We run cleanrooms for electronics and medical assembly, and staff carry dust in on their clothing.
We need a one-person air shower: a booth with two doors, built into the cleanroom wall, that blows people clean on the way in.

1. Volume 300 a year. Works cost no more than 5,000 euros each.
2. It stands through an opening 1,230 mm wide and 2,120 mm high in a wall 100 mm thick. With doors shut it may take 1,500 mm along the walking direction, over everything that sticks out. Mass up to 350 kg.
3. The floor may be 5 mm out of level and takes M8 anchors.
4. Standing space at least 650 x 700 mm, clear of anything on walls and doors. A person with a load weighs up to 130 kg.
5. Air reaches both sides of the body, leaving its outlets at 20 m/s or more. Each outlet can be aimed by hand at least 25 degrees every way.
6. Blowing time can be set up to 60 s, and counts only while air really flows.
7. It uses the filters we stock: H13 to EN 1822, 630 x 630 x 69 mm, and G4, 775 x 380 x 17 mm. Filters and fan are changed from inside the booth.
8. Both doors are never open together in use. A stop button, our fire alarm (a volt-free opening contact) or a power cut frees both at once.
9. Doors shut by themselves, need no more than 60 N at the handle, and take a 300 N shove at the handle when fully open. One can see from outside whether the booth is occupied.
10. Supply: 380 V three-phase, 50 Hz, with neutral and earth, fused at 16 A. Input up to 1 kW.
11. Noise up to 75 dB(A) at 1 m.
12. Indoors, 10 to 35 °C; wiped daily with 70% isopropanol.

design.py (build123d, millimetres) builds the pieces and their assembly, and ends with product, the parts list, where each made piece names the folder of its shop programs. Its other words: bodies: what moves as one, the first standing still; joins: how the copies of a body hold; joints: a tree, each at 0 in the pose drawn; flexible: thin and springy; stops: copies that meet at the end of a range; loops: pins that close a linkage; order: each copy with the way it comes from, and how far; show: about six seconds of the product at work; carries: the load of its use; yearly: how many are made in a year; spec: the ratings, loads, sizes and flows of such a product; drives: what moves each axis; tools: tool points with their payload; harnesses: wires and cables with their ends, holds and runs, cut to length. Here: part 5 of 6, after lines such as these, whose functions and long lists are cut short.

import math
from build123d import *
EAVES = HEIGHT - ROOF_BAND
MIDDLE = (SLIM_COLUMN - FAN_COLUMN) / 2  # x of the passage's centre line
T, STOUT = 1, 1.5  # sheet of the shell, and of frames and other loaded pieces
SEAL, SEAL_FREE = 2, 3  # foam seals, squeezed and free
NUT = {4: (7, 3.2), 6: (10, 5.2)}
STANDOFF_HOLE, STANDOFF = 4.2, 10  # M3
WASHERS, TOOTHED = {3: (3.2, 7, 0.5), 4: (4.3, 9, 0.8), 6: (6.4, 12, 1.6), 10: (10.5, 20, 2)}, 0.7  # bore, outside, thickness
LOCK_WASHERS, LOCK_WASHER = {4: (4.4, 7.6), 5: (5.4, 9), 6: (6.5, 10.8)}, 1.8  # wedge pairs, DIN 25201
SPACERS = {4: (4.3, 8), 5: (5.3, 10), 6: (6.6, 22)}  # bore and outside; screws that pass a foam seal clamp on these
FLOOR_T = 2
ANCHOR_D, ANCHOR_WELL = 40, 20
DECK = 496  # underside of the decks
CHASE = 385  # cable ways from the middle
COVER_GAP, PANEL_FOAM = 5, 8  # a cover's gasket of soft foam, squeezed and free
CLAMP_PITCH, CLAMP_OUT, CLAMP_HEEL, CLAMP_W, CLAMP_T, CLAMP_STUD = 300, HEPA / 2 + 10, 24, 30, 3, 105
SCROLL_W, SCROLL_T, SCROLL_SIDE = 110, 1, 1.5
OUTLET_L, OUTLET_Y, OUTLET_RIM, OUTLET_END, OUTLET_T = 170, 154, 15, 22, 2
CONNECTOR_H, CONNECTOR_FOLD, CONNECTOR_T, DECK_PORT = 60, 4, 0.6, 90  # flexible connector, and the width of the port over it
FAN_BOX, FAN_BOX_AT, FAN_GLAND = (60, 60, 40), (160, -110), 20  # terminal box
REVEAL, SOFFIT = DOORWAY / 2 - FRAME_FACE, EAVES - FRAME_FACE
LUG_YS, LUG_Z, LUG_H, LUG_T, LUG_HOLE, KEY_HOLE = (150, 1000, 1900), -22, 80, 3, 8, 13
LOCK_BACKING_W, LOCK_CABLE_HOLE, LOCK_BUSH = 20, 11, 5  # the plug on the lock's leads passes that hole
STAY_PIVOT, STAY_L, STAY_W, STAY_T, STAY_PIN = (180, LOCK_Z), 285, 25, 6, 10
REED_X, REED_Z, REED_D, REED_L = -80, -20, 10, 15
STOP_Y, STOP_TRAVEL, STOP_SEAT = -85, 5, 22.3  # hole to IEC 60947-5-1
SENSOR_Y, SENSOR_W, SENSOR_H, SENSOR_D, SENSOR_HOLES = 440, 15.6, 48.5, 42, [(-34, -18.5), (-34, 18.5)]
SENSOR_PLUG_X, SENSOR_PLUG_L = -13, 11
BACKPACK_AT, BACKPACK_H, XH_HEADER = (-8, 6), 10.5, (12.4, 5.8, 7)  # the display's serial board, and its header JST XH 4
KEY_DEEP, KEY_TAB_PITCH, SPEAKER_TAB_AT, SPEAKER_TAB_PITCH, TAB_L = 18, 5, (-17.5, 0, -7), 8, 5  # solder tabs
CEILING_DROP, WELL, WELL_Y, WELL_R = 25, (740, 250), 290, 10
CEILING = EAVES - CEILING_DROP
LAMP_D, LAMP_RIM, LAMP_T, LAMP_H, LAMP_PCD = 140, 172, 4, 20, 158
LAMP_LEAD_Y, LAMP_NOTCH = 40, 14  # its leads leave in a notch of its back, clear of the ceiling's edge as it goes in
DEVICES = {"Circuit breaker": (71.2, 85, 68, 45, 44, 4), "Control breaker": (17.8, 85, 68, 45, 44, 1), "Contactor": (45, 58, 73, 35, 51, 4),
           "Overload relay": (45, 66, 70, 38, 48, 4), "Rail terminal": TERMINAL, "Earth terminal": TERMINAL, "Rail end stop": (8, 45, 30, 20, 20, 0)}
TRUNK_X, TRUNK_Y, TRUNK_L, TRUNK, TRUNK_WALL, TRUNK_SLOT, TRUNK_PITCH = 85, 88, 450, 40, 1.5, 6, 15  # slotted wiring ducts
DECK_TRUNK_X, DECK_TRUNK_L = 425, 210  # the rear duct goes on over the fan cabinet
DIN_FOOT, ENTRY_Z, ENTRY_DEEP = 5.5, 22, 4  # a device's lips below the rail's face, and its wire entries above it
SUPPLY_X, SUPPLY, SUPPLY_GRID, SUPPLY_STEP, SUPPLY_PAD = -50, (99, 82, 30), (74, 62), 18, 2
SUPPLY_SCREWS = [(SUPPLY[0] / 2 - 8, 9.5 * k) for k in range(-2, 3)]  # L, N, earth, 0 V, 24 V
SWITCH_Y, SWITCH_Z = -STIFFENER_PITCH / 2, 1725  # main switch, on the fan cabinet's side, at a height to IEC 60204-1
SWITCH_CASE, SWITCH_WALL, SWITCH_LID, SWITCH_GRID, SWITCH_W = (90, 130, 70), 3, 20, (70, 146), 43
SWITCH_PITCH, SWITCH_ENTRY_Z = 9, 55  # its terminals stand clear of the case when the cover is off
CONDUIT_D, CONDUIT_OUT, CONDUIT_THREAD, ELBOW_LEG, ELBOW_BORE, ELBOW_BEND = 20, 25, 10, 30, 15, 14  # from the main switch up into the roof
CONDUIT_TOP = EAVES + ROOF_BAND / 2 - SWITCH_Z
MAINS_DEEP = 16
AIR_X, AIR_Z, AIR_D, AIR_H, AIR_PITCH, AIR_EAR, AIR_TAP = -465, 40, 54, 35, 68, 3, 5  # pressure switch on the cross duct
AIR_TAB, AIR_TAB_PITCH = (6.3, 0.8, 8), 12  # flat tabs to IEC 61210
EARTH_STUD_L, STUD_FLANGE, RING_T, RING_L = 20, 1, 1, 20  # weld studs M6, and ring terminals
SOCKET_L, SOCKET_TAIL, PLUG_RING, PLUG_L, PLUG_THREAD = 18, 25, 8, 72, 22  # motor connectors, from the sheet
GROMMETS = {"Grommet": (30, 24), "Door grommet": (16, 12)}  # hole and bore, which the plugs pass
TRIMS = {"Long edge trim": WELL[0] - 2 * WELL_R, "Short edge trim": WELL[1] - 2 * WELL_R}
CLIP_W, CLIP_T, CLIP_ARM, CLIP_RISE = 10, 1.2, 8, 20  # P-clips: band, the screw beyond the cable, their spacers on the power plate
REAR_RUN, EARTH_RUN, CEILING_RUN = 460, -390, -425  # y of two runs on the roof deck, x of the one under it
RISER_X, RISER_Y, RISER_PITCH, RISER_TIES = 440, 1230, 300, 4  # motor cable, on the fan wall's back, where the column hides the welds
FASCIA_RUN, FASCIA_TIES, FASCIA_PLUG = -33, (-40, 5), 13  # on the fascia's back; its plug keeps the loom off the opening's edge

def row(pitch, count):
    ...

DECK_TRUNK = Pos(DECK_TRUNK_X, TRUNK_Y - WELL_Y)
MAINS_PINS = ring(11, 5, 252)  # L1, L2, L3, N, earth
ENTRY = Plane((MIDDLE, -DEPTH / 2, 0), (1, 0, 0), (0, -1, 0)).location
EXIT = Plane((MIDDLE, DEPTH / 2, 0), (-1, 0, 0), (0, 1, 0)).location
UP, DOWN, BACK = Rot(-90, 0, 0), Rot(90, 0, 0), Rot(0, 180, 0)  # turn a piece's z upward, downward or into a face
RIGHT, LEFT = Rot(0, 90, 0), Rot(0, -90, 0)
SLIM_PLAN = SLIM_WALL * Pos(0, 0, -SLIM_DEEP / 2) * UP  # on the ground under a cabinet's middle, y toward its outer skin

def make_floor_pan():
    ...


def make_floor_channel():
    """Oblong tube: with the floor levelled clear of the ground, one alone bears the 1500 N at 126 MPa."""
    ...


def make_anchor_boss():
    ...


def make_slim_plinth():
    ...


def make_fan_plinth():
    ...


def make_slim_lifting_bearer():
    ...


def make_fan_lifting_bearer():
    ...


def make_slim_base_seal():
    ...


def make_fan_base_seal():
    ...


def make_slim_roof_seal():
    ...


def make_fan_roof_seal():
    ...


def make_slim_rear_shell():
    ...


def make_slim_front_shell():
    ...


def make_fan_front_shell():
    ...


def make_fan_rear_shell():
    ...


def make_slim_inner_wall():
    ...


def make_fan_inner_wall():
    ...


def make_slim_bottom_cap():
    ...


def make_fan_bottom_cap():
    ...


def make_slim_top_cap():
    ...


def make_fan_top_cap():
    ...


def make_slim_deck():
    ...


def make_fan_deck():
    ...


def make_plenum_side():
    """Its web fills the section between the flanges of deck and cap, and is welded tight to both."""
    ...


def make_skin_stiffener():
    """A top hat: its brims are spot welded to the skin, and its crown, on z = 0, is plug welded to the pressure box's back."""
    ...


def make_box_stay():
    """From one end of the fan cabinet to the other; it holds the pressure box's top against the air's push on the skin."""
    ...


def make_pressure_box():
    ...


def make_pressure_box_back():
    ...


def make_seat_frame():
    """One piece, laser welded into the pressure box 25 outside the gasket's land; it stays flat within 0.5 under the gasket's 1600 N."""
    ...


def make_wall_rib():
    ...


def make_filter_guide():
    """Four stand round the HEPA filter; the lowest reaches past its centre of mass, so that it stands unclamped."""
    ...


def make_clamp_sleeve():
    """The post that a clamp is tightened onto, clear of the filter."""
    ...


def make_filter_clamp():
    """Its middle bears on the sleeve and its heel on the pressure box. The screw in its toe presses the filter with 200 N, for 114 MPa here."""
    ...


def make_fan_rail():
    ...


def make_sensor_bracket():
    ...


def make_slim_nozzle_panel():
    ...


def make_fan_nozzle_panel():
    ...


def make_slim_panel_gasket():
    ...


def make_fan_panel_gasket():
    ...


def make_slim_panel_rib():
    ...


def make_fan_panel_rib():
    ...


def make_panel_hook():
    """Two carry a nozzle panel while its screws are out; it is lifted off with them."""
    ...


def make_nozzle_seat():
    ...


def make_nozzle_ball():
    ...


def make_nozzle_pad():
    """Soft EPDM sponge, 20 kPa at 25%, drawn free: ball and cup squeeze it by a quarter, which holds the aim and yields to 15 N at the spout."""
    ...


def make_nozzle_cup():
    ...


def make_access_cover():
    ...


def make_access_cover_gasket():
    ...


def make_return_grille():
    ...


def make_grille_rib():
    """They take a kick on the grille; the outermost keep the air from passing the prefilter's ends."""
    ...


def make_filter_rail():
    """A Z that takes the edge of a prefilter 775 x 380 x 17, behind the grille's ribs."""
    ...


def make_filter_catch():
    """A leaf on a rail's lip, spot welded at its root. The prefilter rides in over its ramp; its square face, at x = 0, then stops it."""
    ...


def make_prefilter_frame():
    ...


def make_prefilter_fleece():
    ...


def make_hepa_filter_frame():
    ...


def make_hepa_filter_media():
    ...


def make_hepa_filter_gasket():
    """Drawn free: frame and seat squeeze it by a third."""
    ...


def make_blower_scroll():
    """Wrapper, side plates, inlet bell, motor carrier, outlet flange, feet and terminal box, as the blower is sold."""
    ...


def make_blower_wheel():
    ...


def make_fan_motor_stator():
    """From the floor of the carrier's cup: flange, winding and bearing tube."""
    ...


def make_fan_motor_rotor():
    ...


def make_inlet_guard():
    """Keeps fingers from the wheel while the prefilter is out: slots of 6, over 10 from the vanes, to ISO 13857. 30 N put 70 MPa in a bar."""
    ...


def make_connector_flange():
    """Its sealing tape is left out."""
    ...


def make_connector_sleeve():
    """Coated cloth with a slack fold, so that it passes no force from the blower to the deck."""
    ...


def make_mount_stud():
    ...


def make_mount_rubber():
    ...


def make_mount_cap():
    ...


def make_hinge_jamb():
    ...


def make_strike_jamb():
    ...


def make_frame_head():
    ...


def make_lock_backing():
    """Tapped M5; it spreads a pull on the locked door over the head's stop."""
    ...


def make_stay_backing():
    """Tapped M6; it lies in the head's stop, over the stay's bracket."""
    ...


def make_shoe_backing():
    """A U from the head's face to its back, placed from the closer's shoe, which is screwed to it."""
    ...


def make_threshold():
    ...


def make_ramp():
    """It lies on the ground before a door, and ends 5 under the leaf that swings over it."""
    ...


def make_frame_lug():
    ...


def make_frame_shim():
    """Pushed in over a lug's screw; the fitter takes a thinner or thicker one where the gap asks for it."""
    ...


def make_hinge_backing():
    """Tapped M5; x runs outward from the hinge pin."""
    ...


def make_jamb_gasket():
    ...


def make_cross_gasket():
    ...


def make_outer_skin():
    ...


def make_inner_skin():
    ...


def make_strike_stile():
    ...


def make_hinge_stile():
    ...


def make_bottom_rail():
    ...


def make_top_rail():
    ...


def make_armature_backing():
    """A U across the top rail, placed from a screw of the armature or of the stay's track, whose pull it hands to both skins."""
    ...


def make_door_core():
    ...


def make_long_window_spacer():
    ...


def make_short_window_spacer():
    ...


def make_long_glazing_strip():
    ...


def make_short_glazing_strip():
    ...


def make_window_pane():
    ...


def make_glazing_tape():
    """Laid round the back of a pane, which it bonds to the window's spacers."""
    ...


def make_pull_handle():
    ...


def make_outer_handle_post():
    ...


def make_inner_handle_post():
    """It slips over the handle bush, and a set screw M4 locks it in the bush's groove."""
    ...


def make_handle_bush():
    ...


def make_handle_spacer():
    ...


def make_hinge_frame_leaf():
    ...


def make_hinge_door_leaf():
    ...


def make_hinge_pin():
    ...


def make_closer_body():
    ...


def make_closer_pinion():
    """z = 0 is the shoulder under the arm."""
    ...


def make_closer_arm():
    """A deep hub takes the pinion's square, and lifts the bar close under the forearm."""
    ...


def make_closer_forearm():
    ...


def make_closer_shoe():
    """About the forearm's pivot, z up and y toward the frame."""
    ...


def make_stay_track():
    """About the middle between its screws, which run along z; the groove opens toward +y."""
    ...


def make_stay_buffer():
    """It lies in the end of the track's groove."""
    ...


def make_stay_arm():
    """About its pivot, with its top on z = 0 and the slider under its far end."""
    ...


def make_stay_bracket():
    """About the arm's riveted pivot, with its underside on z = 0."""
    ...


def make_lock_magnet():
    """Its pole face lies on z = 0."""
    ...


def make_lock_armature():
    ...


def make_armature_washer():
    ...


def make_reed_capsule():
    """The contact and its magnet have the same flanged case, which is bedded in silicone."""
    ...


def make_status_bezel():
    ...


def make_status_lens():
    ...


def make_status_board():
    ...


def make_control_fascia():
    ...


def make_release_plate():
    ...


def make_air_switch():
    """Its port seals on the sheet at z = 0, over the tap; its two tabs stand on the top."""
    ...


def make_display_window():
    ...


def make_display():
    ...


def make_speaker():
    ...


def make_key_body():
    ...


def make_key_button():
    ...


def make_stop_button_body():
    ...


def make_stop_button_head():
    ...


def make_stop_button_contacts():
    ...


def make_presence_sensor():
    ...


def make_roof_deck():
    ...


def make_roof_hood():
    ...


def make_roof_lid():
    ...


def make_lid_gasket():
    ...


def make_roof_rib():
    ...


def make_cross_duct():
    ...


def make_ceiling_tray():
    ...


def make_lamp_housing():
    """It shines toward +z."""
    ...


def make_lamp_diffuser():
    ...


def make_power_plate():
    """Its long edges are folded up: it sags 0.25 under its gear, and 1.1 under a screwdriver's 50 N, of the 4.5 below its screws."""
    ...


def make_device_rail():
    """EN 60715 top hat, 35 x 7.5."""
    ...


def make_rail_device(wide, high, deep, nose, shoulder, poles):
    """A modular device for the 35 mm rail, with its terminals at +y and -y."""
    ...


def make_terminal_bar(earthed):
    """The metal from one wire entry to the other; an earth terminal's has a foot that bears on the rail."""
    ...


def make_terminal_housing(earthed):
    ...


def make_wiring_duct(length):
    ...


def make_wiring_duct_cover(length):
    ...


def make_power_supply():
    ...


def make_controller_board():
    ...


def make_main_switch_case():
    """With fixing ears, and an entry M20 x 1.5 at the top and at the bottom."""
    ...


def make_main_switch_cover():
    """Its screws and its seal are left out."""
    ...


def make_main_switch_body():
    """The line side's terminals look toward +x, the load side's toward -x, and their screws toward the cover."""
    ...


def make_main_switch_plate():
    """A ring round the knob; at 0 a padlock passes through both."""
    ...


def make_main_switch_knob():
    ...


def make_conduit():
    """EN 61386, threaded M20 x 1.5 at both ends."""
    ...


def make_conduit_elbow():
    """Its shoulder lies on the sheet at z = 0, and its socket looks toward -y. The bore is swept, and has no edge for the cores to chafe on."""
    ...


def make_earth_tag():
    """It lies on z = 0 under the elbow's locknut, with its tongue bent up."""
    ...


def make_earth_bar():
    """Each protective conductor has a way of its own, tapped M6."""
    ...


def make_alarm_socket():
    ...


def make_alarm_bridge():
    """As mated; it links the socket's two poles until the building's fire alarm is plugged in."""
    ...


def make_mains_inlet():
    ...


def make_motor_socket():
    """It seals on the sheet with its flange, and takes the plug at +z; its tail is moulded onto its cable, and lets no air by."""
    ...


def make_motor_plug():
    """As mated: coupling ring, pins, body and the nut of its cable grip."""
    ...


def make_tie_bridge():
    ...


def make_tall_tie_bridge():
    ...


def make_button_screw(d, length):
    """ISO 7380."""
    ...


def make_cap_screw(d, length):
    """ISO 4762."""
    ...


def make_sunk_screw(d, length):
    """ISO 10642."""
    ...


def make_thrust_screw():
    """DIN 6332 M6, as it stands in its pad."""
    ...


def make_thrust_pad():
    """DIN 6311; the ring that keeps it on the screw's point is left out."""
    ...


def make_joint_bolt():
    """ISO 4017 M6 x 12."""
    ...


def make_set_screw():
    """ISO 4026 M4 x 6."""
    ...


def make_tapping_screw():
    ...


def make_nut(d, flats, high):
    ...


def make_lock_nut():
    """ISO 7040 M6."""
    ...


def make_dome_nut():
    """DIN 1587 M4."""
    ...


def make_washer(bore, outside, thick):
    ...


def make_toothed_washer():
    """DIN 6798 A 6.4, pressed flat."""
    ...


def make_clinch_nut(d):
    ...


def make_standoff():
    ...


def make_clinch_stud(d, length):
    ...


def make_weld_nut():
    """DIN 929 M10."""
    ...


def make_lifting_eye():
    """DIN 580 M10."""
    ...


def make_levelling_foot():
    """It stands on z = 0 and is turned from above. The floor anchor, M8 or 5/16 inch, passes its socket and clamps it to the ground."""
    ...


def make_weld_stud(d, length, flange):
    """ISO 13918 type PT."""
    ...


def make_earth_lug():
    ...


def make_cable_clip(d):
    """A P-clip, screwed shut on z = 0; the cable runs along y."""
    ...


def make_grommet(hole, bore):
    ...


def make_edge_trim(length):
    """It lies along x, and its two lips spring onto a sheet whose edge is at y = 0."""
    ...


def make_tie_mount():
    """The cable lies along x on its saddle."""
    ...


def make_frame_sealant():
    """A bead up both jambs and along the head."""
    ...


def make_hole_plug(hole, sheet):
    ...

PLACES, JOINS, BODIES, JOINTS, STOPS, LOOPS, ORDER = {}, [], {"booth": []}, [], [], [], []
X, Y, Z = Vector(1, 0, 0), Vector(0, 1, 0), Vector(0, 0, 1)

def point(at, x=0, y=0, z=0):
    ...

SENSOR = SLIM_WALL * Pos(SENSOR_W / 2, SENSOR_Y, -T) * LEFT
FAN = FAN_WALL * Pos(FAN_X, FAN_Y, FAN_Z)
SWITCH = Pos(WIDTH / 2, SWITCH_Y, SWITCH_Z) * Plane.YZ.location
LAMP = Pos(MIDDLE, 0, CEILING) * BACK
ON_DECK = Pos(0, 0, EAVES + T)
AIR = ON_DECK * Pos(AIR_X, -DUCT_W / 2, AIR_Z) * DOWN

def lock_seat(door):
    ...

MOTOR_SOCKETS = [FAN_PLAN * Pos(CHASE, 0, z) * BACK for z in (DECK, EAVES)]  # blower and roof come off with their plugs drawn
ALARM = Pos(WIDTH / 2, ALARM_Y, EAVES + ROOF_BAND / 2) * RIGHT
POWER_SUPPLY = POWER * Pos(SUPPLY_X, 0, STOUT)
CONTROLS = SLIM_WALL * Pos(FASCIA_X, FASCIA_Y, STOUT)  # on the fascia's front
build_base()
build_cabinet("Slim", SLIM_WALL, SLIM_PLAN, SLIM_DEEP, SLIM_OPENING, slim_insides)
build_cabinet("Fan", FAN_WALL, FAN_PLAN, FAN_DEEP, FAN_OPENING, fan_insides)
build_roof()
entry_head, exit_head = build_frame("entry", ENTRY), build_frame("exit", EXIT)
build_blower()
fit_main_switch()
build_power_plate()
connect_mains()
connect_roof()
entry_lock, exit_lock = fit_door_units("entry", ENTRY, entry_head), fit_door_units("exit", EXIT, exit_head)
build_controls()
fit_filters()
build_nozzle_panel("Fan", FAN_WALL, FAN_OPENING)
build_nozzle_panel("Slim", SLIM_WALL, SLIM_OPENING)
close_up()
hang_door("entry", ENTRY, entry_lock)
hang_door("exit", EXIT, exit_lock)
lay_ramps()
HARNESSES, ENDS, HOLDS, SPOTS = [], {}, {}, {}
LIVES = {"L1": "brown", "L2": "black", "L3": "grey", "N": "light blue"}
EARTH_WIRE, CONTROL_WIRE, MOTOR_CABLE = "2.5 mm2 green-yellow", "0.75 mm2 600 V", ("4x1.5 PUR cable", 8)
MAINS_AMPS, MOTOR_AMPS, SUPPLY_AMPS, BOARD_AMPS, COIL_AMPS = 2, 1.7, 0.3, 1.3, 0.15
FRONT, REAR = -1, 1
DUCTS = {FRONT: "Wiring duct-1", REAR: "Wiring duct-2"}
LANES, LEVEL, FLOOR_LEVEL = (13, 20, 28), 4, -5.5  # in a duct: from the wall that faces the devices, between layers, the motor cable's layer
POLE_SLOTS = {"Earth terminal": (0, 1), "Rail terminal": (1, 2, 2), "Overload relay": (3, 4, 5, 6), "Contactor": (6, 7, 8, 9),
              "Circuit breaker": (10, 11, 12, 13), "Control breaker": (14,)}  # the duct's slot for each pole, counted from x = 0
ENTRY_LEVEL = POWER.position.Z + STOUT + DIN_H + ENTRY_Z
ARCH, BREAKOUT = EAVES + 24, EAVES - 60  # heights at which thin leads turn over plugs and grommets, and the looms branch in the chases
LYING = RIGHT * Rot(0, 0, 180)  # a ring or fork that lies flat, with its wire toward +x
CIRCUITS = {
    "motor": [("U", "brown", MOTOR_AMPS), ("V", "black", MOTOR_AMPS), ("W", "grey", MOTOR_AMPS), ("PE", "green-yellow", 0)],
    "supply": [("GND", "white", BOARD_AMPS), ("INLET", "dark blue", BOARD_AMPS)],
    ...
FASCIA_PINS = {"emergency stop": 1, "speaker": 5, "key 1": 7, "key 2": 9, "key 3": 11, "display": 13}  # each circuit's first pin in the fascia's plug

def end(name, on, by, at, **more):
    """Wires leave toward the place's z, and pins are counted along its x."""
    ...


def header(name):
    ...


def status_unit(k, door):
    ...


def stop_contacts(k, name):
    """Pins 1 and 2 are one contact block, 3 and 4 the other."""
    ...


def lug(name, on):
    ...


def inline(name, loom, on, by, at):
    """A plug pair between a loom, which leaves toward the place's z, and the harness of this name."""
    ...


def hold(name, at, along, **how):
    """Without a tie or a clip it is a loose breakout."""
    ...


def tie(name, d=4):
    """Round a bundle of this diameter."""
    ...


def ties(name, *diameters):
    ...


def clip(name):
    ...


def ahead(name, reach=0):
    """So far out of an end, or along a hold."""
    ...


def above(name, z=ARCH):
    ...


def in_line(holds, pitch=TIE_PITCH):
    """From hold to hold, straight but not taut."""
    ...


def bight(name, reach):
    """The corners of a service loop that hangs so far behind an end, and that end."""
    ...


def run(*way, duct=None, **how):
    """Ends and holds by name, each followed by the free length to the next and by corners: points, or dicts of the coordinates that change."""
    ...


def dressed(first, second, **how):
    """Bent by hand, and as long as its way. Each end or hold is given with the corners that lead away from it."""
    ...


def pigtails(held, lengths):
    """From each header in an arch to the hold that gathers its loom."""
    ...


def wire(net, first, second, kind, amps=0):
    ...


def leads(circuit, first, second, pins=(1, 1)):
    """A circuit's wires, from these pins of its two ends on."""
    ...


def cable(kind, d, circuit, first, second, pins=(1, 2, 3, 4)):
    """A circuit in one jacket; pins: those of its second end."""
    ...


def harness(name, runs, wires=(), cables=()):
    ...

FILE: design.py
def in_duct(x, side, lane, level):
    """A point in a duct; levels count from the devices' wire entries."""
    return x, side * (TRUNK_Y - TRUNK / 2 + LANES[lane]) - WELL_Y, ENTRY_LEVEL + LEVEL * level


def pole(device, k, side, lane, level, slot=None):
    """A ferrule in a rail device, and the corners from it through its slot to a lane. Poles are counted along the rail, over all copies."""
    wide, high, *_, poles = DEVICES[device]
    at = PLACES[device][k // poles] * Pos(row(wide / poles, poles)[k % poles], side * high / 2, DIN_FOOT + ENTRY_Z) * Rot(-90 * side, 0, 0)
    name = end(f"{device.lower()} {k + 1} {'rear' if side == REAR else 'front'}", f"{device}-{k // poles + 1}", "ferrule", at)
    turn = Vector(in_duct(TRUNK_PITCH * (slot or POLE_SLOTS[device][k]), side, lane, level))
    return [name, ahead(name, 10), turn - Y * side * (LANES[lane] + LEVEL), turn]


def supply_screw(k, slot, side, lane, level):
    """A fork under one of the power supply's screws, and the corners from it through a slot to a lane."""
    at = POWER_SUPPLY * Pos(*SUPPLY_SCREWS[k], SUPPLY_STEP + SUPPLY_PAD) * LYING
    name = end(f"power supply {('L', 'N', 'PE', 'minus', 'plus')[k]}", "Power supply-1", "fork M3.5", at)
    x, y, z = in_duct(TRUNK_PITCH * slot, side, lane, level)
    return [name, (x, ahead(name).Y, z), (x, y, z)]


def wire_panel():
    """Done at the bench. The 24 V wires share the ducts with the mains, and are insulated for it."""
    runs, wires = [], []

    def single(net, kind, amps, first, second, **how):
        runs.append(dressed(first, second, **how))
        wires.append(wire(net, first[0], second[0], kind, amps))

    def pair(circuit, side, corners, fork, ways):
        runs.append(dressed([header(circuit), above(circuit, ARCH + 12), *corners], [fork], cover="twisted", duct=DUCTS[side]))
        for pin, ((net, colour, amps), way) in enumerate(zip(CIRCUITS[circuit], ways), 1):
            runs.append(dressed([fork], way))
            wires.append(wire(net, f"{circuit}.{pin}", way[0], f"{CONTROL_WIRE} {colour}", amps))

    for k, (phase, (core, colour, amps)) in enumerate(zip(("L1", "L2", "L3"), CIRCUITS["motor"])):
        for net, side, first, second in ((f"2{phase}", FRONT, ("Circuit breaker", k), ("Contactor", k + 1)),
                                         (f"3{phase}", REAR, ("Contactor", k + 1), ("Overload relay", k)),
                                         (core, FRONT, ("Overload relay", k), ("Rail terminal", k))):
            single(net, f"1.5 mm2 {colour}", amps, pole(*first, side, 0, 1 - k), pole(*second, side, 0, 1 - k))
    # Both wires of 2L3 are crimped in one twin ferrule at the breaker
    single("2L3", "1.5 mm2 grey", SUPPLY_AMPS, pole("Circuit breaker", 2, FRONT, 0, 1), pole("Control breaker", 0, FRONT, 0, 1))
    single("L", "1.5 mm2 grey", SUPPLY_AMPS, pole("Control breaker", 0, REAR, 2, -3), supply_screw(0, -1, REAR, 2, -3), duct=DUCTS[REAR])
    single("2N", "1.5 mm2 light blue", SUPPLY_AMPS, pole("Circuit breaker", 3, FRONT, 2, 0), supply_screw(1, -3, FRONT, 2, 0), duct=DUCTS[FRONT])
    single("PE", "1.5 mm2 green-yellow", 0, pole("Earth terminal", 0, FRONT, 0, -1), supply_screw(2, -2, FRONT, 0, -1))
    single("COIL_A1", f"{CONTROL_WIRE} dark blue", COIL_AMPS, pole("Overload relay", 3, REAR, 0, -2, slot=5), pole("Contactor", 0, REAR, 0, -2))
    pair("supply", REAR, [{"y": -250}, in_duct(ahead(header("supply")).X, REAR, 0, -1)], hold("supply fork", in_duct(-85, REAR, 0, -1), X),
         [supply_screw(3, -3, REAR, 1, -1), supply_screw(4, -4, REAR, 0, -2)])
    pair("coil", FRONT, [{"y": -350}, in_duct(-250, FRONT, 1, -1), in_duct(-200, FRONT, 1, -4)], hold("coil fork", in_duct(45, FRONT, 1, -4), X),
         [pole("Overload relay", 3, FRONT, 1, -2), pole("Contactor", 0, FRONT, 1, -3)])
    harness("panel", runs, wires)

def wire_mains():
    """Up to the breaker the cores are 2.5 mm2, for the inlet's 16 A. In the switch's case they rise side by side, each at a depth of its own."""
    aside, past, depths = SWITCH_CASE[0] / 2 - 8, SWITCH_W / 2 + 12, [CONDUIT_OUT + z for z in row(4.5, 6)]
    foot = hold("conduit foot", point(SWITCH, 0, SWITCH_CASE[1] / 2 - CONDUIT_THREAD, CONDUIT_OUT), Z)
    mouth = hold("conduit mouth", point(SWITCH, 0, CONDUIT_TOP, -17), -X)
    fan = hold("mains fan", in_duct(235, REAR, 2, 0), -X)

    def inlet(k, net, side, deep):
        name = end(f"inlet {net}", "Mains inlet-1", "ferrule", PLACES["Mains inlet"][0] * Pos(*MAINS_PINS[k], -MAINS_DEEP) * BACK)
        return [name, above(name, SWITCH_Z - past), point(SWITCH, side * aside, -past, deep)]

    def terminal(k, net, side, deep):
        y = row(-SWITCH_PITCH, 4)[k]
        name = end(f"switch {net}", "Main switch body-1", "ferrule", SWITCH * Pos(side * SWITCH_W / 2, y, SWITCH_ENTRY_Z) * Rot(0, 90 * side, 0))
        return [name, *[point(SWITCH, side * aside, y, z) for z in (SWITCH_ENTRY_Z, deep)]]

    def from_conduit(deep):
        return [foot, above(foot, SWITCH_Z + past), point(SWITCH, -aside, past, deep)]

    in_deck_duct = [point(ON_DECK * DECK_TRUNK, x, LEVEL, TRUNK / 2) for x in (DECK_TRUNK_L / 2 + 15, -DECK_TRUNK_L / 2)]
    runs = [dressed([foot, {"z": ahead(mouth).Z}], [mouth], duct="Conduit-1"),
            dressed([mouth, ahead(mouth, 13), *in_deck_duct], [fan], cover="spiral", duct="Deck wiring duct-1")]
    tails, tail_wires, wires = [], [], []
    for k, (net, colour) in enumerate(LIVES.items()):
        pin, line, load = inlet(k, net, 1, depths[k + 1]), terminal(k, net, 1, depths[k + 1]), terminal(k, f"1{net}", -1, depths[4 - k])
        breaker = pole("Circuit breaker", k, REAR, 2, 1 - k)
        tails.append(dressed(pin, line))
        tail_wires.append(wire(net, pin[0], line[0], f"2.5 mm2 {colour}", MAINS_AMPS))
        runs += [dressed(load, from_conduit(depths[4 - k])), dressed([fan], breaker, duct=DUCTS[REAR])]
        wires.append(wire(f"1{net}", load[0], breaker[0], f"2.5 mm2 {colour}", MAINS_AMPS))
    pin, bar = inlet(4, "PE", -1, depths[0]), lug("mains", "Earth bar-1")  # the earth runs unbroken past the switch
    runs += [dressed(pin, from_conduit(depths[0])), dressed([mouth, ahead(mouth, 18)], [bar, ahead(bar, 15)])]
    harness("inlet tails", tails, tail_wires)
    harness("mains", runs, wires + [wire("PE", pin[0], bar, EARTH_WIRE)])


def wire_earth():
    rail, cabinet, conduit = (lug(name, "Earth bar-1") for name in ("rail", "cabinet", "conduit"))
    stud, tag, held = lug("cabinet stud", "Earth stud-1"), lug("conduit tag", "Earth tag-1"), clip("earth clip")
    terminal = pole("Earth terminal", 1, FRONT, 2, -2)
    runs = [dressed([rail, ahead(rail, 90)], [held, ahead(held, -30)]),
            dressed([held, ahead(held, 12), in_duct(310, FRONT, 2, -2)], terminal, duct=DUCTS[FRONT]),
            dressed([cabinet, ahead(cabinet, 12), {"y": ahead(stud).Y, "z": ahead(stud).Z}], [stud]),
            dressed([tag, {"z": ahead(conduit).Z}, {"y": ahead(conduit).Y}], [conduit])]
    harness("earth", runs, [wire("PE", *ends, EARTH_WIRE) for ends in ((rail, terminal[0]), (cabinet, stud), (conduit, tag))])


def wire_motor():
    """Three lengths, so that the blower and the roof come off with a plug each. The blower's own lead has a bight for its sway."""
    sockets, plugs = [], []
    for k, (name, at) in enumerate(zip(("deck", "roof"), MOTOR_SOCKETS), 1):
        sockets.append(end(f"{name} socket", f"Motor socket-{k}", "mould", at * Pos(0, 0, -SOCKET_TAIL) * BACK))
        plugs.append(end(f"{name} plug", f"Motor socket-{k}", "M23 4", at * Pos(0, 0, PLUG_L), drawn=f"Motor plug-{k}", amps=10,
                         fitted_in_place=name == "roof"))  # once the riser has been drawn through the fan deck and its nut
    box = FAN * Pos(*FAN_BOX_AT, SCROLL_W + SCROLL_SIDE + FAN_BOX[2] / 2)
    gland = end("motor gland", "Blower scroll-1", "lead", box * Pos(FAN_BOX[0] / 2 + FAN_GLAND, 0) * RIGHT)
    lead = run(plugs[0], 380, ahead(plugs[0], 70), ahead(gland, 130) + Z * 70, ahead(gland, 130), gland)
    harness("motor lead", [lead], cables=[cable(*MOTOR_CABLE, "motor", plugs[0], gland)])

    held = ties("riser", *[MOTOR_CABLE[1]] * RISER_TIES)
    riser = run(sockets[0], 295, ahead(sockets[0], 60), ahead(held[0], -60), *in_line(held, RISER_PITCH),
                285, ahead(held[-1], 60), ahead(plugs[1], 60), plugs[1])
    harness("motor riser", [riser], cables=[cable(*MOTOR_CABLE, "motor", plugs[1], sockets[0])])

    held, gripped, strip = tie("motor tie", MOTOR_CABLE[1]), clip("motor clip"), "jacket end"
    ENDS[strip] = {"by": "strip", "at": list(in_duct(80, REAR, 0, FLOOR_LEVEL)), "along": list(-X)}
    SPOTS[strip] = Vector(ENDS[strip]["at"]), -X
    runs = [run(sockets[1], 158, ahead(sockets[1], 65), ahead(held, -30), held, 155, ahead(held, 35), ahead(gripped, 35), gripped),
            dressed([gripped, ahead(gripped, -15), in_duct(215, REAR, 0, FLOOR_LEVEL)], [strip], duct=DUCTS[REAR])]
    ways = [pole("Rail terminal", 0, REAR, 1, -2), pole("Rail terminal", 1, REAR, 0, -2), pole("Rail terminal", 2, REAR, 0, -3),
            pole("Earth terminal", 1, REAR, 1, -3)]
    cores = [wire(net, f"{strip}.{pin}", way[0], f"1.5 mm2 {colour}", amps)
             for pin, ((net, colour, amps), way) in enumerate(zip(CIRCUITS["motor"], ways), 1)]
    harness("motor feed", runs + [dressed([strip], way) for way in ways], cores, [cable(*MOTOR_CABLE, "motor", strip, sockets[1])])


def door_units(k, door):
    """Where the leads leave a door's lock and its contact."""
    return (end(f"lock {k}", f"Lock magnet-{k}", "lead", lock_seat(door) * Pos(0, 0, LOCK_BUSH)),
            end(f"reed {k}", f"Reed contact-{k}", "lead", door * Pos(REED_X, SOFFIT + REED_L, REED_Z) * UP))


def wire_entry_door():
    (lock, reed), (first, second) = door_units(1, ENTRY), ties("entry reed", 4, 4)
    for name, way in (("entry lock", [lock, 120, above(lock)]),
                      ("entry reed", [reed, 77, above(reed), ahead(first, -20), first, 81, second, 132, ahead(second, 44)])):
        held = clip(f"{name} clip")
        harness(name, [run(*way, ahead(held, -20), held, 60, header(name), cover="sleeve")], leads(name, name, way[0]))


def wire_rear_units():
    """Each comes with leads, which end in a plug under the rear lid. Gives the loom's sockets for them."""
    sockets, flat = {}, LEFT * Rot(0, 0, 90)

    def plugged(name, on, at, *way):
        sockets[name], plug = inline(name, "rear loom", on, "JST SM 2", at)
        harness(name, [run(*way, plug, cover="sleeve")], leads(name, plug, way[0]))

    for name, unit, length in zip(("exit lock", "exit reed"), door_units(2, EXIT), (108, 77)):
        held = tie(f"{name} tie")
        plugged(name, "Roof deck-1", Pos(ahead(held, 60)) * flat, unit, length, above(unit), ahead(held, -20), held, 49)
    unit, held = end("alarm socket", "Alarm socket-1", "lead", ALARM * Pos(0, 0, -MAINS_DEEP) * BACK), clip("alarm clip")
    plugged("fire alarm", "Roof deck-1", Pos(ahead(held, 60) + Z * 2) * flat, unit, 118, ahead(unit, 25), ahead(held, -25), held, 49)
    unit = end("lamp unit", "Lamp housing-1", "lead", LAMP * Pos(0, LAMP_LEAD_Y, LAMP_NOTCH / 2 - LAMP_H) * UP)
    plugged("lamp", "Ceiling tray-1", Pos(MIDDLE, 200, CEILING + 5) * UP, unit, 150)
    return sockets


def wire_rear_loom():
    """Round the power plate's end and under the cross duct. The lamp's branch has the slack to draw its plug out through the ceiling."""
    first, second, drop, alarm = clip("loom clip 1"), clip("loom clip 2"), tie("rear drop", 6), tie("alarm tie")
    well, ceiling, rear = ties("well", 8, 8, 7), ties("ceiling", 4.5, 4.5, 4, 4, 4), ties("rear", 4.5, 4.5, 4)
    chase = hold("rear chase", point(SLIM_PLAN, CHASE, 0, BREAKOUT), -Z)
    air = end("air switch tabs", "Air switch-1", "spade 6.3", AIR * Pos(0, 0, AIR_H + AIR_TAB[2]), pitch=AIR_TAB_PITCH)
    units = {**wire_rear_units(), "air switch": air, "exit status": status_unit(2, "exit"), "exit stop": stop_contacts(2, "exit stop")}
    lamp = units["lamp"]
    runs = [*pigtails(first, {"lamp": 90, "exit reed": 75, "exit lock": 60}), run(first, 71, second),
            *pigtails(second, {"air switch": 100, "exit status": 90, "exit stop": 75, "fire alarm": 65}),
            run(second, 130, ahead(second, 15), ahead(air, 50) + X * 30, ahead(air, 50), air, cover="twisted")]
    braided = [[second, 80, ahead(second, 15), {"x": CEILING_RUN, "z": EAVES - 10}, well[0], 392, *in_line(well[1:]),
                115, ahead(well[2], 15), {"y": CHASE, "z": ahead(drop).Z}, drop, 120, {"x": ahead(chase).X}, chase],
               [chase, 350, *bight(units["exit status"], 40)],
               [chase, 1000, ahead(chase, 100) - Y * 20, *bight(units["exit stop"], 50)],
               [well[2], 146, ahead(well[2], 15), ahead(well[2], 60) + (10, 0, 25), ahead(rear[0], -35), *in_line(rear), 135, units["exit lock"]],
               [rear[1], 121, units["exit reed"]],
               [well[1], 140, *in_line(ceiling), 131, ahead(ceiling[-1], 20), ahead(alarm, -70), alarm, 59, units["fire alarm"]],
               [ceiling[1], 290, ahead(ceiling[1], 25), {"y": 190}, {"x": MIDDLE - 50}, {"y": ahead(lamp, 60).Y}, ahead(lamp, 60), lamp]]
    runs += [run(*way, cover="braid") for way in braided]
    harness("rear loom", runs, [lead for name, unit in units.items() for lead in leads(name, name, unit)])


def wire_fascia():
    """Done at the bench, so that the fascia goes in and comes out with one plug. Gives the loom's socket for it."""
    socket, plug = inline("fascia", "front loom", "Control fascia-1", "Micro-Fit 2x8", CONTROLS * Pos(FASCIA_RUN, STOP_Y, -FASCIA_PLUG) * DOWN)
    low, high = ties("fascia", 7.5, 6)
    stop = stop_contacts(1, "emergency stop")
    tabs = PLACES["Speaker"][0] * Pos(SPEAKER_TAB_AT) * Pos(0, 0, -TAB_L) * BACK * Rot(0, 0, 90)
    speaker = end("speaker tabs", "Speaker-1", "solder", tabs, pitch=SPEAKER_TAB_PITCH)
    display = end("display header", "Display-1", "JST XH 4", PLACES["Display"][0] * Pos(*BACKPACK_AT, -BACKPACK_H - XH_HEADER[2]) * BACK)
    keys = {f"key {k}": end(f"key {k} tabs", f"Key body-{k}", "solder", at * Pos(0, 0, -KEY_DEEP - TAB_L) * BACK, pitch=KEY_TAB_PITCH)
            for k, at in enumerate(PLACES["Key body"], 1)}

    def arch(held, length, unit, reach, **how):
        return run(held, length, ahead(held, 14), {"x": ahead(unit, reach).X}, ahead(unit, reach), unit, **how)

    runs = [run(plug, 39, low, 46, high), arch(low, 150, stop, 30, cover="sleeve"), arch(low, 60, speaker, 14, cover="twisted"),
            *[arch(high, length, key, 14) for key, length in zip(keys.values(), (60, 80, 105))],
            run(high, 115, ahead(high, 25) - Y * 6, ahead(high, 45) - X * 35, ahead(display, 20), display, cover="twisted")]
    units = {"emergency stop": stop, "speaker": speaker, **keys, "display": display}
    harness("fascia", runs, [lead for name, unit in units.items() for lead in leads(name, plug, unit, (FASCIA_PINS[name], 1))])
    return socket


def wire_front_loom():
    """Down the front chase, with a service loop behind the status unit, the fascia and the sensor."""
    fascia, status, first, drop = wire_fascia(), status_unit(1, "entry"), tie("front tie", 11.5), tie("front drop", 11.5)
    chase = hold("front chase", point(SLIM_PLAN, -CHASE, 0, BREAKOUT), -Z)
    held, under = ties("chase", 11, 11, 11, 4.5, 4.5), ties("sensor", 4.5, 4.5)
    sensor = end("sensor plug", "Presence sensor-1", "M12 4", SENSOR * Pos(SENSOR_PLUG_X, -SENSOR_H / 2 - SENSOR_PLUG_L, SENSOR_W / 2) * DOWN)
    runs = [*pigtails(first, {"key 3": 145, "key 2": 135, "emergency stop": 145, "key 1": 145, "speaker": 135, "entry status": 145, "sensor": 145}),
            run(header("display"), 140, above("display", ARCH + 26), ahead(first, -20), first),
            run(first, 88, {"x": ahead(drop).X}, drop, 124, {"y": -CHASE}, chase, 322, *in_line(held[:3]),
                420, ahead(held[2], 30), ahead(held[2], 230) + (-15, -25, 0), ahead(fascia, 145) - X * 15, fascia, cover="braid"),
            run(chase, 350, *bight(status, 40), cover="braid"),
            run(*in_line(held[2:]), 695, ahead(held[-1], 60), above(chase, DECK + 80), {"z": ahead(under[0]).Z}, *in_line(under),
                270, ahead(under[1], 50), ahead(sensor, 75) + (-25, -55, 0), ahead(sensor, 75), sensor)]
    wires = [lead for name, pin in FASCIA_PINS.items() if name != "display" for lead in leads(name, name, fascia, (1, pin))]
    # The screen's drain wire is spliced to GND at the controller only; the sensor's pins are those of IEC 60947-5-2
    cables = [cable("4x0.25 screened cable", 5.3, "display", "display", fascia, [FASCIA_PINS["display"] + k for k in range(4)]),
              cable("3x0.25 sensor cable", 4.3, "sensor", "sensor", sensor, (1, 4, 3))]
    harness("front loom", runs, wires + leads("entry status", "entry status", status), cables)


wire_panel()
wire_mains()
wire_earth()
wire_motor()
wire_entry_door()
wire_rear_loom()
wire_front_loom()


def copies(name, piece):
    return [at * piece for at in PLACES[name]]


if __name__ == "__main__":
    assembly = Compound(children=[
        *copies("Floor pan", make_floor_pan()),  # Floor pan
        *copies("Floor channel", make_floor_channel()),  # Floor channel
        *copies("Anchor boss", make_anchor_boss()),  # Anchor boss
        *copies("Slim plinth", make_slim_plinth()),  # Slim plinth
        *copies("Fan plinth", make_fan_plinth()),  # Fan plinth
        *copies("Slim inner wall", make_slim_inner_wall()),  # Slim inner wall
        *copies("Fan inner wall", make_fan_inner_wall()),  # Fan inner wall
        *copies("Slim bottom cap", make_slim_bottom_cap()),  # Slim bottom cap
        *copies("Fan bottom cap", make_fan_bottom_cap()),  # Fan bottom cap
        *copies("Slim deck", make_slim_deck()),  # Slim deck
        *copies("Fan deck", make_fan_deck()),  # Fan deck
        *copies("Slim top cap", make_slim_top_cap()),  # Slim top cap
        *copies("Fan top cap", make_fan_top_cap()),  # Fan top cap
        *copies("Slim lifting bearer", make_slim_lifting_bearer()),  # Slim lifting bearer
        *copies("Fan lifting bearer", make_fan_lifting_bearer()),  # Fan lifting bearer
        *copies("Slim front shell", make_slim_front_shell()),  # Slim front shell
        *copies("Slim rear shell", make_slim_rear_shell()),  # Slim rear shell
        *copies("Fan front shell", make_fan_front_shell()),  # Fan front shell
        *copies("Fan rear shell", make_fan_rear_shell()),  # Fan rear shell
        *copies("Plenum side", make_plenum_side()),  # Plenum side
        *copies("Sensor bracket", make_sensor_bracket()),  # Sensor bracket
        *copies("Fan rail", make_fan_rail()),  # Fan rail
        *copies("Pressure box", make_pressure_box()),  # Pressure box
        *copies("Pressure box back", make_pressure_box_back()),  # Pressure box back
        *copies("Skin stiffener", make_skin_stiffener()),  # Skin stiffener
        *copies("Box stay", make_box_stay()),  # Box stay
        *copies("Wall rib", make_wall_rib()),  # Wall rib
        *copies("Seat frame", make_seat_frame()),  # Seat frame
        *copies("Filter guide", make_filter_guide()),  # Filter guide
        *copies("Clamp sleeve", make_clamp_sleeve()),  # Clamp sleeve
        *copies("Filter clamp", make_filter_clamp()),  # Filter clamp
        *copies("Slim base seal", make_slim_base_seal()),  # Slim base seal
        *copies("Fan base seal", make_fan_base_seal()),  # Fan base seal
        *copies("Slim roof seal", make_slim_roof_seal()),  # Slim roof seal
        *copies("Fan roof seal", make_fan_roof_seal()),  # Fan roof seal
        *copies("Roof deck", make_roof_deck()),  # Roof deck
        *copies("Roof hood", make_roof_hood()),  # Roof hood
        *copies("Roof lid", make_roof_lid()),  # Roof lid
        *copies("Roof rib", make_roof_rib()),  # Roof rib
        *copies("Lid gasket", make_lid_gasket()),  # Lid gasket
        *copies("Cross duct", make_cross_duct()),  # Cross duct
        *copies("Ceiling tray", make_ceiling_tray()),  # Ceiling tray
        *copies("Power plate", make_power_plate()),  # Power plate
        *copies("Tie bridge", make_tie_bridge()),  # Tie bridge
        *copies("Tall tie bridge", make_tall_tie_bridge()),  # Tall tie bridge
        *copies("Controller board", make_controller_board()),  # Controller board
        *copies("Hinge jamb", make_hinge_jamb()),  # Hinge jamb
        *copies("Strike jamb", make_strike_jamb()),  # Strike jamb
        *copies("Frame head", make_frame_head()),  # Frame head
        *copies("Threshold", make_threshold()),  # Threshold
        *copies("Ramp", make_ramp()),  # Ramp
        *copies("Frame lug", make_frame_lug()),  # Frame lug
        *copies("Frame shim", make_frame_shim()),  # Frame shim
        *copies("Hinge backing", make_hinge_backing()),  # Hinge backing
        *copies("Shoe backing", make_shoe_backing()),  # Shoe backing
        *copies("Lock backing", make_lock_backing()),  # Lock backing
        *copies("Stay backing", make_stay_backing()),  # Stay backing
        *copies("Armature backing", make_armature_backing()),  # Armature backing
        *copies("Jamb gasket", make_jamb_gasket()),  # Jamb gasket
        *copies("Cross gasket", make_cross_gasket()),  # Cross gasket
        *copies("Outer skin", make_outer_skin()),  # Outer skin
        *copies("Inner skin", make_inner_skin()),  # Inner skin
        *copies("Hinge stile", make_hinge_stile()),  # Hinge stile
        *copies("Strike stile", make_strike_stile()),  # Strike stile
        *copies("Top rail", make_top_rail()),  # Top rail
        *copies("Bottom rail", make_bottom_rail()),  # Bottom rail
        *copies("Door core", make_door_core()),  # Door core
        *copies("Long window spacer", make_long_window_spacer()),  # Long window spacer
        *copies("Short window spacer", make_short_window_spacer()),  # Short window spacer
        *copies("Long glazing strip", make_long_glazing_strip()),  # Long glazing strip
        *copies("Short glazing strip", make_short_glazing_strip()),  # Short glazing strip
        *copies("Pull handle", make_pull_handle()),  # Pull handle
        *copies("Outer handle post", make_outer_handle_post()),  # Outer handle post
        *copies("Inner handle post", make_inner_handle_post()),  # Inner handle post
        *copies("Handle bush", make_handle_bush()),  # Handle bush
        *copies("Handle spacer", make_handle_spacer()),  # Handle spacer
        *copies("Inlet guard", make_inlet_guard()),  # Inlet guard
        *copies("Slim nozzle panel", make_slim_nozzle_panel()),  # Slim nozzle panel
        *copies("Fan nozzle panel", make_fan_nozzle_panel()),  # Fan nozzle panel
        *copies("Slim panel rib", make_slim_panel_rib()),  # Slim panel rib
        *copies("Fan panel rib", make_fan_panel_rib()),  # Fan panel rib
        *copies("Panel hook", make_panel_hook()),  # Panel hook
        *copies("Slim panel gasket", make_slim_panel_gasket()),  # Slim panel gasket
        *copies("Fan panel gasket", make_fan_panel_gasket()),  # Fan panel gasket
        *copies("Nozzle seat", make_nozzle_seat()),  # Nozzle seat
        *copies("Nozzle ball", make_nozzle_ball()),  # Nozzle ball
        *copies("Nozzle pad", make_nozzle_pad()),  # Nozzle pad
        *copies("Nozzle cup", make_nozzle_cup()),  # Nozzle cup
        *copies("Return grille", make_return_grille()),  # Return grille
        *copies("Grille rib", make_grille_rib()),  # Grille rib
        *copies("Filter rail", make_filter_rail()),  # Filter rail
        *copies("Filter catch", make_filter_catch()),  # Filter catch
        *copies("Access cover", make_access_cover()),  # Access cover
        *copies("Access cover gasket", make_access_cover_gasket()),  # Access cover gasket
        *copies("Control fascia", make_control_fascia()),  # Control fascia
        *copies("Release plate", make_release_plate()),  # Release plate
        *copies("Display window", make_display_window()),  # Display window
        *copies("Status bezel", make_status_bezel()),  # Status bezel
        *copies("Red lens", make_status_lens()),  # Red lens
        *copies("Green lens", make_status_lens()),  # Green lens
        *copies("Status board", make_status_board()),  # Status board
        *copies("Blower scroll", make_blower_scroll()),  # Blower scroll
        *copies("Blower wheel", make_blower_wheel()),  # Blower wheel
        *copies("Fan motor stator", make_fan_motor_stator()),  # Fan motor stator
        *copies("Fan motor rotor", make_fan_motor_rotor()),  # Fan motor rotor
        *copies("Connector flange", make_connector_flange()),  # Connector flange
        *copies("Connector sleeve", make_connector_sleeve()),  # Connector sleeve
        *copies("Mount stud", make_mount_stud()),  # Mount stud
        *copies("Mount rubber", make_mount_rubber()),  # Mount rubber
        *copies("Mount cap", make_mount_cap()),  # Mount cap
        *copies("HEPA filter frame", make_hepa_filter_frame()),  # HEPA filter frame
        *copies("HEPA filter media", make_hepa_filter_media()),  # HEPA filter media
        *copies("HEPA filter gasket", make_hepa_filter_gasket()),  # HEPA filter gasket
        *copies("Prefilter frame", make_prefilter_frame()),  # Prefilter frame
        *copies("Prefilter fleece", make_prefilter_fleece()),  # Prefilter fleece
        *copies("Window pane", make_window_pane()),  # Window pane
        *copies("Glazing tape", make_glazing_tape()),  # Glazing tape
        *copies("Hinge frame leaf", make_hinge_frame_leaf()),  # Hinge frame leaf
        *copies("Hinge door leaf", make_hinge_door_leaf()),  # Hinge door leaf
        *copies("Hinge pin", make_hinge_pin()),  # Hinge pin
        *copies("Closer body", make_closer_body()),  # Closer body
        *copies("Closer pinion", make_closer_pinion()),  # Closer pinion
        *copies("Closer arm", make_closer_arm()),  # Closer arm
        *copies("Closer forearm", make_closer_forearm()),  # Closer forearm
        *copies("Closer shoe", make_closer_shoe()),  # Closer shoe
        *copies("Stay track", make_stay_track()),  # Stay track
        *copies("Stay buffer", make_stay_buffer()),  # Stay buffer
        *copies("Stay arm", make_stay_arm()),  # Stay arm
        *copies("Stay bracket", make_stay_bracket()),  # Stay bracket
        *copies("Lock magnet", make_lock_magnet()),  # Lock magnet
        *copies("Lock armature", make_lock_armature()),  # Lock armature
        *copies("Armature washer", make_armature_washer()),  # Armature washer
        *copies("Reed contact", make_reed_capsule()),  # Reed contact
        *copies("Reed magnet", make_reed_capsule()),  # Reed magnet
        *copies("Display", make_display()),  # Display
        *copies("Speaker", make_speaker()),  # Speaker
        *copies("Key body", make_key_body()),  # Key body
        *copies("Key button", make_key_button()),  # Key button
        *copies("Key nut", make_nut(12, 14, 3)),  # Key nut
        *copies("Stop button body", make_stop_button_body()),  # Stop button body
        *copies("Stop button head", make_stop_button_head()),  # Stop button head
        *copies("Stop button nut", make_nut(22, 26, 6)),  # Stop button nut
        *copies("Stop button contacts", make_stop_button_contacts()),  # Stop button contacts
        *copies("Presence sensor", make_presence_sensor()),  # Presence sensor
        *copies("Air switch", make_air_switch()),  # Air switch
        *copies("Lamp housing", make_lamp_housing()),  # Lamp housing
        *copies("Lamp diffuser", make_lamp_diffuser()),  # Lamp diffuser
        *copies("Device rail", make_device_rail()),  # Device rail
        *copies("Circuit breaker", make_rail_device(*DEVICES["Circuit breaker"])),  # Circuit breaker
        *copies("Control breaker", make_rail_device(*DEVICES["Control breaker"])),  # Control breaker
        *copies("Contactor", make_rail_device(*DEVICES["Contactor"])),  # Contactor
        *copies("Overload relay", make_rail_device(*DEVICES["Overload relay"])),  # Overload relay
        *copies("Rail terminal", make_terminal_housing(earthed=False)),  # Rail terminal
        *copies("Rail terminal bar", make_terminal_bar(earthed=False)),  # Rail terminal bar
        *copies("Earth terminal", make_terminal_housing(earthed=True)),  # Earth terminal
        *copies("Earth terminal bar", make_terminal_bar(earthed=True)),  # Earth terminal bar
        *copies("Rail end stop", make_rail_device(*DEVICES["Rail end stop"])),  # Rail end stop
        *copies("Wiring duct", make_wiring_duct(TRUNK_L)),  # Wiring duct
        *copies("Wiring duct cover", make_wiring_duct_cover(TRUNK_L)),  # Wiring duct cover
        *copies("Deck wiring duct", make_wiring_duct(DECK_TRUNK_L)),  # Deck wiring duct
        *copies("Deck wiring duct cover", make_wiring_duct_cover(DECK_TRUNK_L)),  # Deck wiring duct cover
        *copies("Power supply", make_power_supply()),  # Power supply
        *copies("Main switch case", make_main_switch_case()),  # Main switch case
        *copies("Main switch cover", make_main_switch_cover()),  # Main switch cover

        *copies("Main switch body", make_main_switch_body()),  # Main switch body
        *copies("Main switch plate", make_main_switch_plate()),  # Main switch plate
        *copies("Main switch knob", make_main_switch_knob()),  # Main switch knob
        *copies("Conduit", make_conduit()),  # Conduit
        *copies("Conduit elbow", make_conduit_elbow()),  # Conduit elbow
        *copies("Conduit locknut", make_nut(20, 24, 4)),  # Conduit locknut
        *copies("Earth tag", make_earth_tag()),  # Earth tag
        *copies("Earth bar", make_earth_bar()),  # Earth bar
        *copies("Alarm socket", make_alarm_socket()),  # Alarm socket
        *copies("Alarm bridge", make_alarm_bridge()),  # Alarm bridge
        *copies("Mains inlet", make_mains_inlet()),  # Mains inlet
        *copies("Motor socket", make_motor_socket()),  # Motor socket
        *copies("Motor plug", make_motor_plug()),  # Motor plug
        *copies("Cable clip 4 mm", make_cable_clip(4)),  # Cable clip 4 mm
        *copies("Cable clip 5 mm", make_cable_clip(5)),  # Cable clip 5 mm
        *copies("Cable clip 8 mm", make_cable_clip(8)),  # Cable clip 8 mm
        *copies("Clip stud", make_clinch_stud(4, 30)),  # Clip stud
        *copies("Clip spacer", make_washer(*SPACERS[4], CLIP_RISE)),  # Clip spacer
        *copies("Tie mount", make_tie_mount()),  # Tie mount
        *copies("Long edge trim", make_edge_trim(TRIMS["Long edge trim"])),  # Long edge trim
        *copies("Short edge trim", make_edge_trim(TRIMS["Short edge trim"])),  # Short edge trim
        *copies("Wiring stud", make_clinch_stud(4, 10)),  # Wiring stud
        *copies("Plate stud", make_clinch_stud(4, 18)),  # Plate stud
        *copies("Release stud", make_clinch_stud(4, 8)),  # Release stud
        *copies("Gland nut", make_nut(20, 26, 6)),  # Gland nut
        *copies("Toothed washer", make_toothed_washer()),  # Toothed washer
        *copies("Grommet", make_grommet(*GROMMETS["Grommet"])),  # Grommet
        *copies("Door grommet", make_grommet(*GROMMETS["Door grommet"])),  # Door grommet
        *copies("Earth stud", make_weld_stud(6, EARTH_STUD_L, STUD_FLANGE)),  # Earth stud
        *copies("Earth lug", make_earth_lug()),  # Earth lug
        *copies("Frame plug", make_hole_plug(KEY_HOLE, STOUT)),  # Frame plug
        *copies("Frame sealant", make_frame_sealant()),  # Frame sealant
        *copies("Anchor plug", make_hole_plug(ANCHOR_WELL, FLOOR_T)),  # Anchor plug
        *copies("Cabinet plug", make_hole_plug(ANCHOR_WELL, T)),  # Cabinet plug
        *copies("Levelling foot", make_levelling_foot()),  # Levelling foot
        *copies("Lifting eye", make_lifting_eye()),  # Lifting eye
        *copies("Weld nut", make_weld_nut()),  # Weld nut
        *copies("Joint bolt", make_joint_bolt()),  # Joint bolt
        *copies("Washer M3", make_washer(*WASHERS[3])),  # Washer M3
        *copies("Washer M4", make_washer(*WASHERS[4])),  # Washer M4
        *copies("Washer M6", make_washer(*WASHERS[6])),  # Washer M6
        *copies("Washer M10", make_washer(*WASHERS[10])),  # Washer M10
        *copies("Lock washer M4", make_washer(*LOCK_WASHERS[4], LOCK_WASHER)),  # Lock washer M4
        *copies("Lock washer M5", make_washer(*LOCK_WASHERS[5], LOCK_WASHER)),  # Lock washer M5
        *copies("Lock washer M6", make_washer(*LOCK_WASHERS[6], LOCK_WASHER)),  # Lock washer M6
        *copies("Joint spacer", make_washer(*SPACERS[6], SEAL)),  # Joint spacer
        *copies("Cover spacer", make_washer(*SPACERS[5], COVER_GAP)),  # Cover spacer
        *copies("Port spacer", make_washer(*SPACERS[5], SEAL)),  # Port spacer
        *copies("Lid spacer", make_washer(*SPACERS[4], SEAL)),  # Lid spacer
        *copies("Plate spacer", make_washer(*SPACERS[4], STANDOFF)),  # Plate spacer
        *copies("Nut M4", make_nut(4, *NUT[4])),  # Nut M4
        *copies("Nut M6", make_nut(6, *NUT[6])),  # Nut M6
        *copies("Lock nut M6", make_lock_nut()),  # Lock nut M6
        *copies("Dome nut M4", make_dome_nut()),  # Dome nut M4
        *copies("Clinch nut M4", make_clinch_nut(4)),  # Clinch nut M4
        *copies("Clinch nut M5", make_clinch_nut(5)),  # Clinch nut M5
        *copies("Clinch nut M6", make_clinch_nut(6)),  # Clinch nut M6
        *copies("Standoff M3", make_standoff()),  # Standoff M3
        *copies("Clamp stud", make_clinch_stud(6, CLAMP_STUD)),  # Clamp stud
        *copies("Thrust screw", make_thrust_screw()),  # Thrust screw
        *copies("Thrust pad", make_thrust_pad()),  # Thrust pad
        *copies("Nozzle stud", make_weld_stud(4, 8, 0.8)),  # Nozzle stud
        *copies("Hinge screw", make_sunk_screw(5, 12)),  # Hinge screw
        *copies("Stay screw", make_sunk_screw(6, 12)),  # Stay screw
        *copies("Handle bolt", make_cap_screw(8, 60)),  # Handle bolt
        *copies("Set screw", make_set_screw()),  # Set screw
        *copies("Lock screw", make_cap_screw(5, 45)),  # Lock screw
        *copies("Armature screw", make_cap_screw(6, 16)),  # Armature screw
        *copies("Tapping screw", make_tapping_screw()),  # Tapping screw
        *copies("Button screw M3x4", make_button_screw(3, 4)),  # Button screw M3x4
        *copies("Button screw M3x6", make_button_screw(3, 6)),  # Button screw M3x6
        *copies("Button screw M4x8", make_button_screw(4, 8)),  # Button screw M4x8
        *copies("Button screw M4x10", make_button_screw(4, 10)),  # Button screw M4x10
        *copies("Button screw M4x20", make_button_screw(4, 20)),  # Button screw M4x20
        *copies("Button screw M5x10", make_button_screw(5, 10)),  # Button screw M5x10
        *copies("Button screw M5x12", make_button_screw(5, 12)),  # Button screw M5x12
        *copies("Button screw M5x20", make_button_screw(5, 20)),  # Button screw M5x20
        *copies("Button screw M6x10", make_button_screw(6, 10)),  # Button screw M6x10
        *copies("Button screw M6x12", make_button_screw(6, 12)),  # Button screw M6x12
        *copies("Button screw M6x40", make_button_screw(6, 40)),  # Button screw M6x40
    ])


def made(material, finish, *names):
    return {name: {"folder": name.lower().replace(" ", "_"), "material": material, "finish": finish} for name in names}


def bought(unit, material, finish, grams, **more):
    return {"bought": unit, "material": material, "finish": finish, "grams": grams, **more}


def threads(male, d, pitch, z0, z1, points=((0, 0),), at=Pos()):
    return [{"male": male, "d": d, "pitch": pitch, "from": point(at, x, y, z0), "to": point(at, x, y, z1)} for x, y in points]


SS, BRUSHED = "stainless steel 304", "stainless steel"
BLOWER = "centrifugal blower 225, forward-curved, external-rotor fan motor 380 V three-phase 750 W, 2750 rpm, thermal cut-out, 900 m3/h at 850 Pa"
SLEEVE_UNIT = f"flexible duct connector {OUTLET_L} x {SCROLL_W} x {CONNECTOR_H}, flanged"
MOUNT = "rubber buffer mount 20 x 25 M6, 40 Shore A, 30 N/mm, stud 18 mm and tapped hole"
HEPA_UNIT, PREFILTER_UNIT = "HEPA filter H13 630 x 630 x 69, mini-pleat", "panel prefilter G4 775 x 380 x 17"
HINGE = "loose-pin butt hinge 100 x 76 x 3, stainless"
CLOSER, ARM_SET = "hydraulic door closer EN 1154 size 2, spring return, with backcheck", "door closer arm set with its shoe"
STAY_UNIT = f"surface overhead door stop with slide track and buffer, arm {STAY_L}"
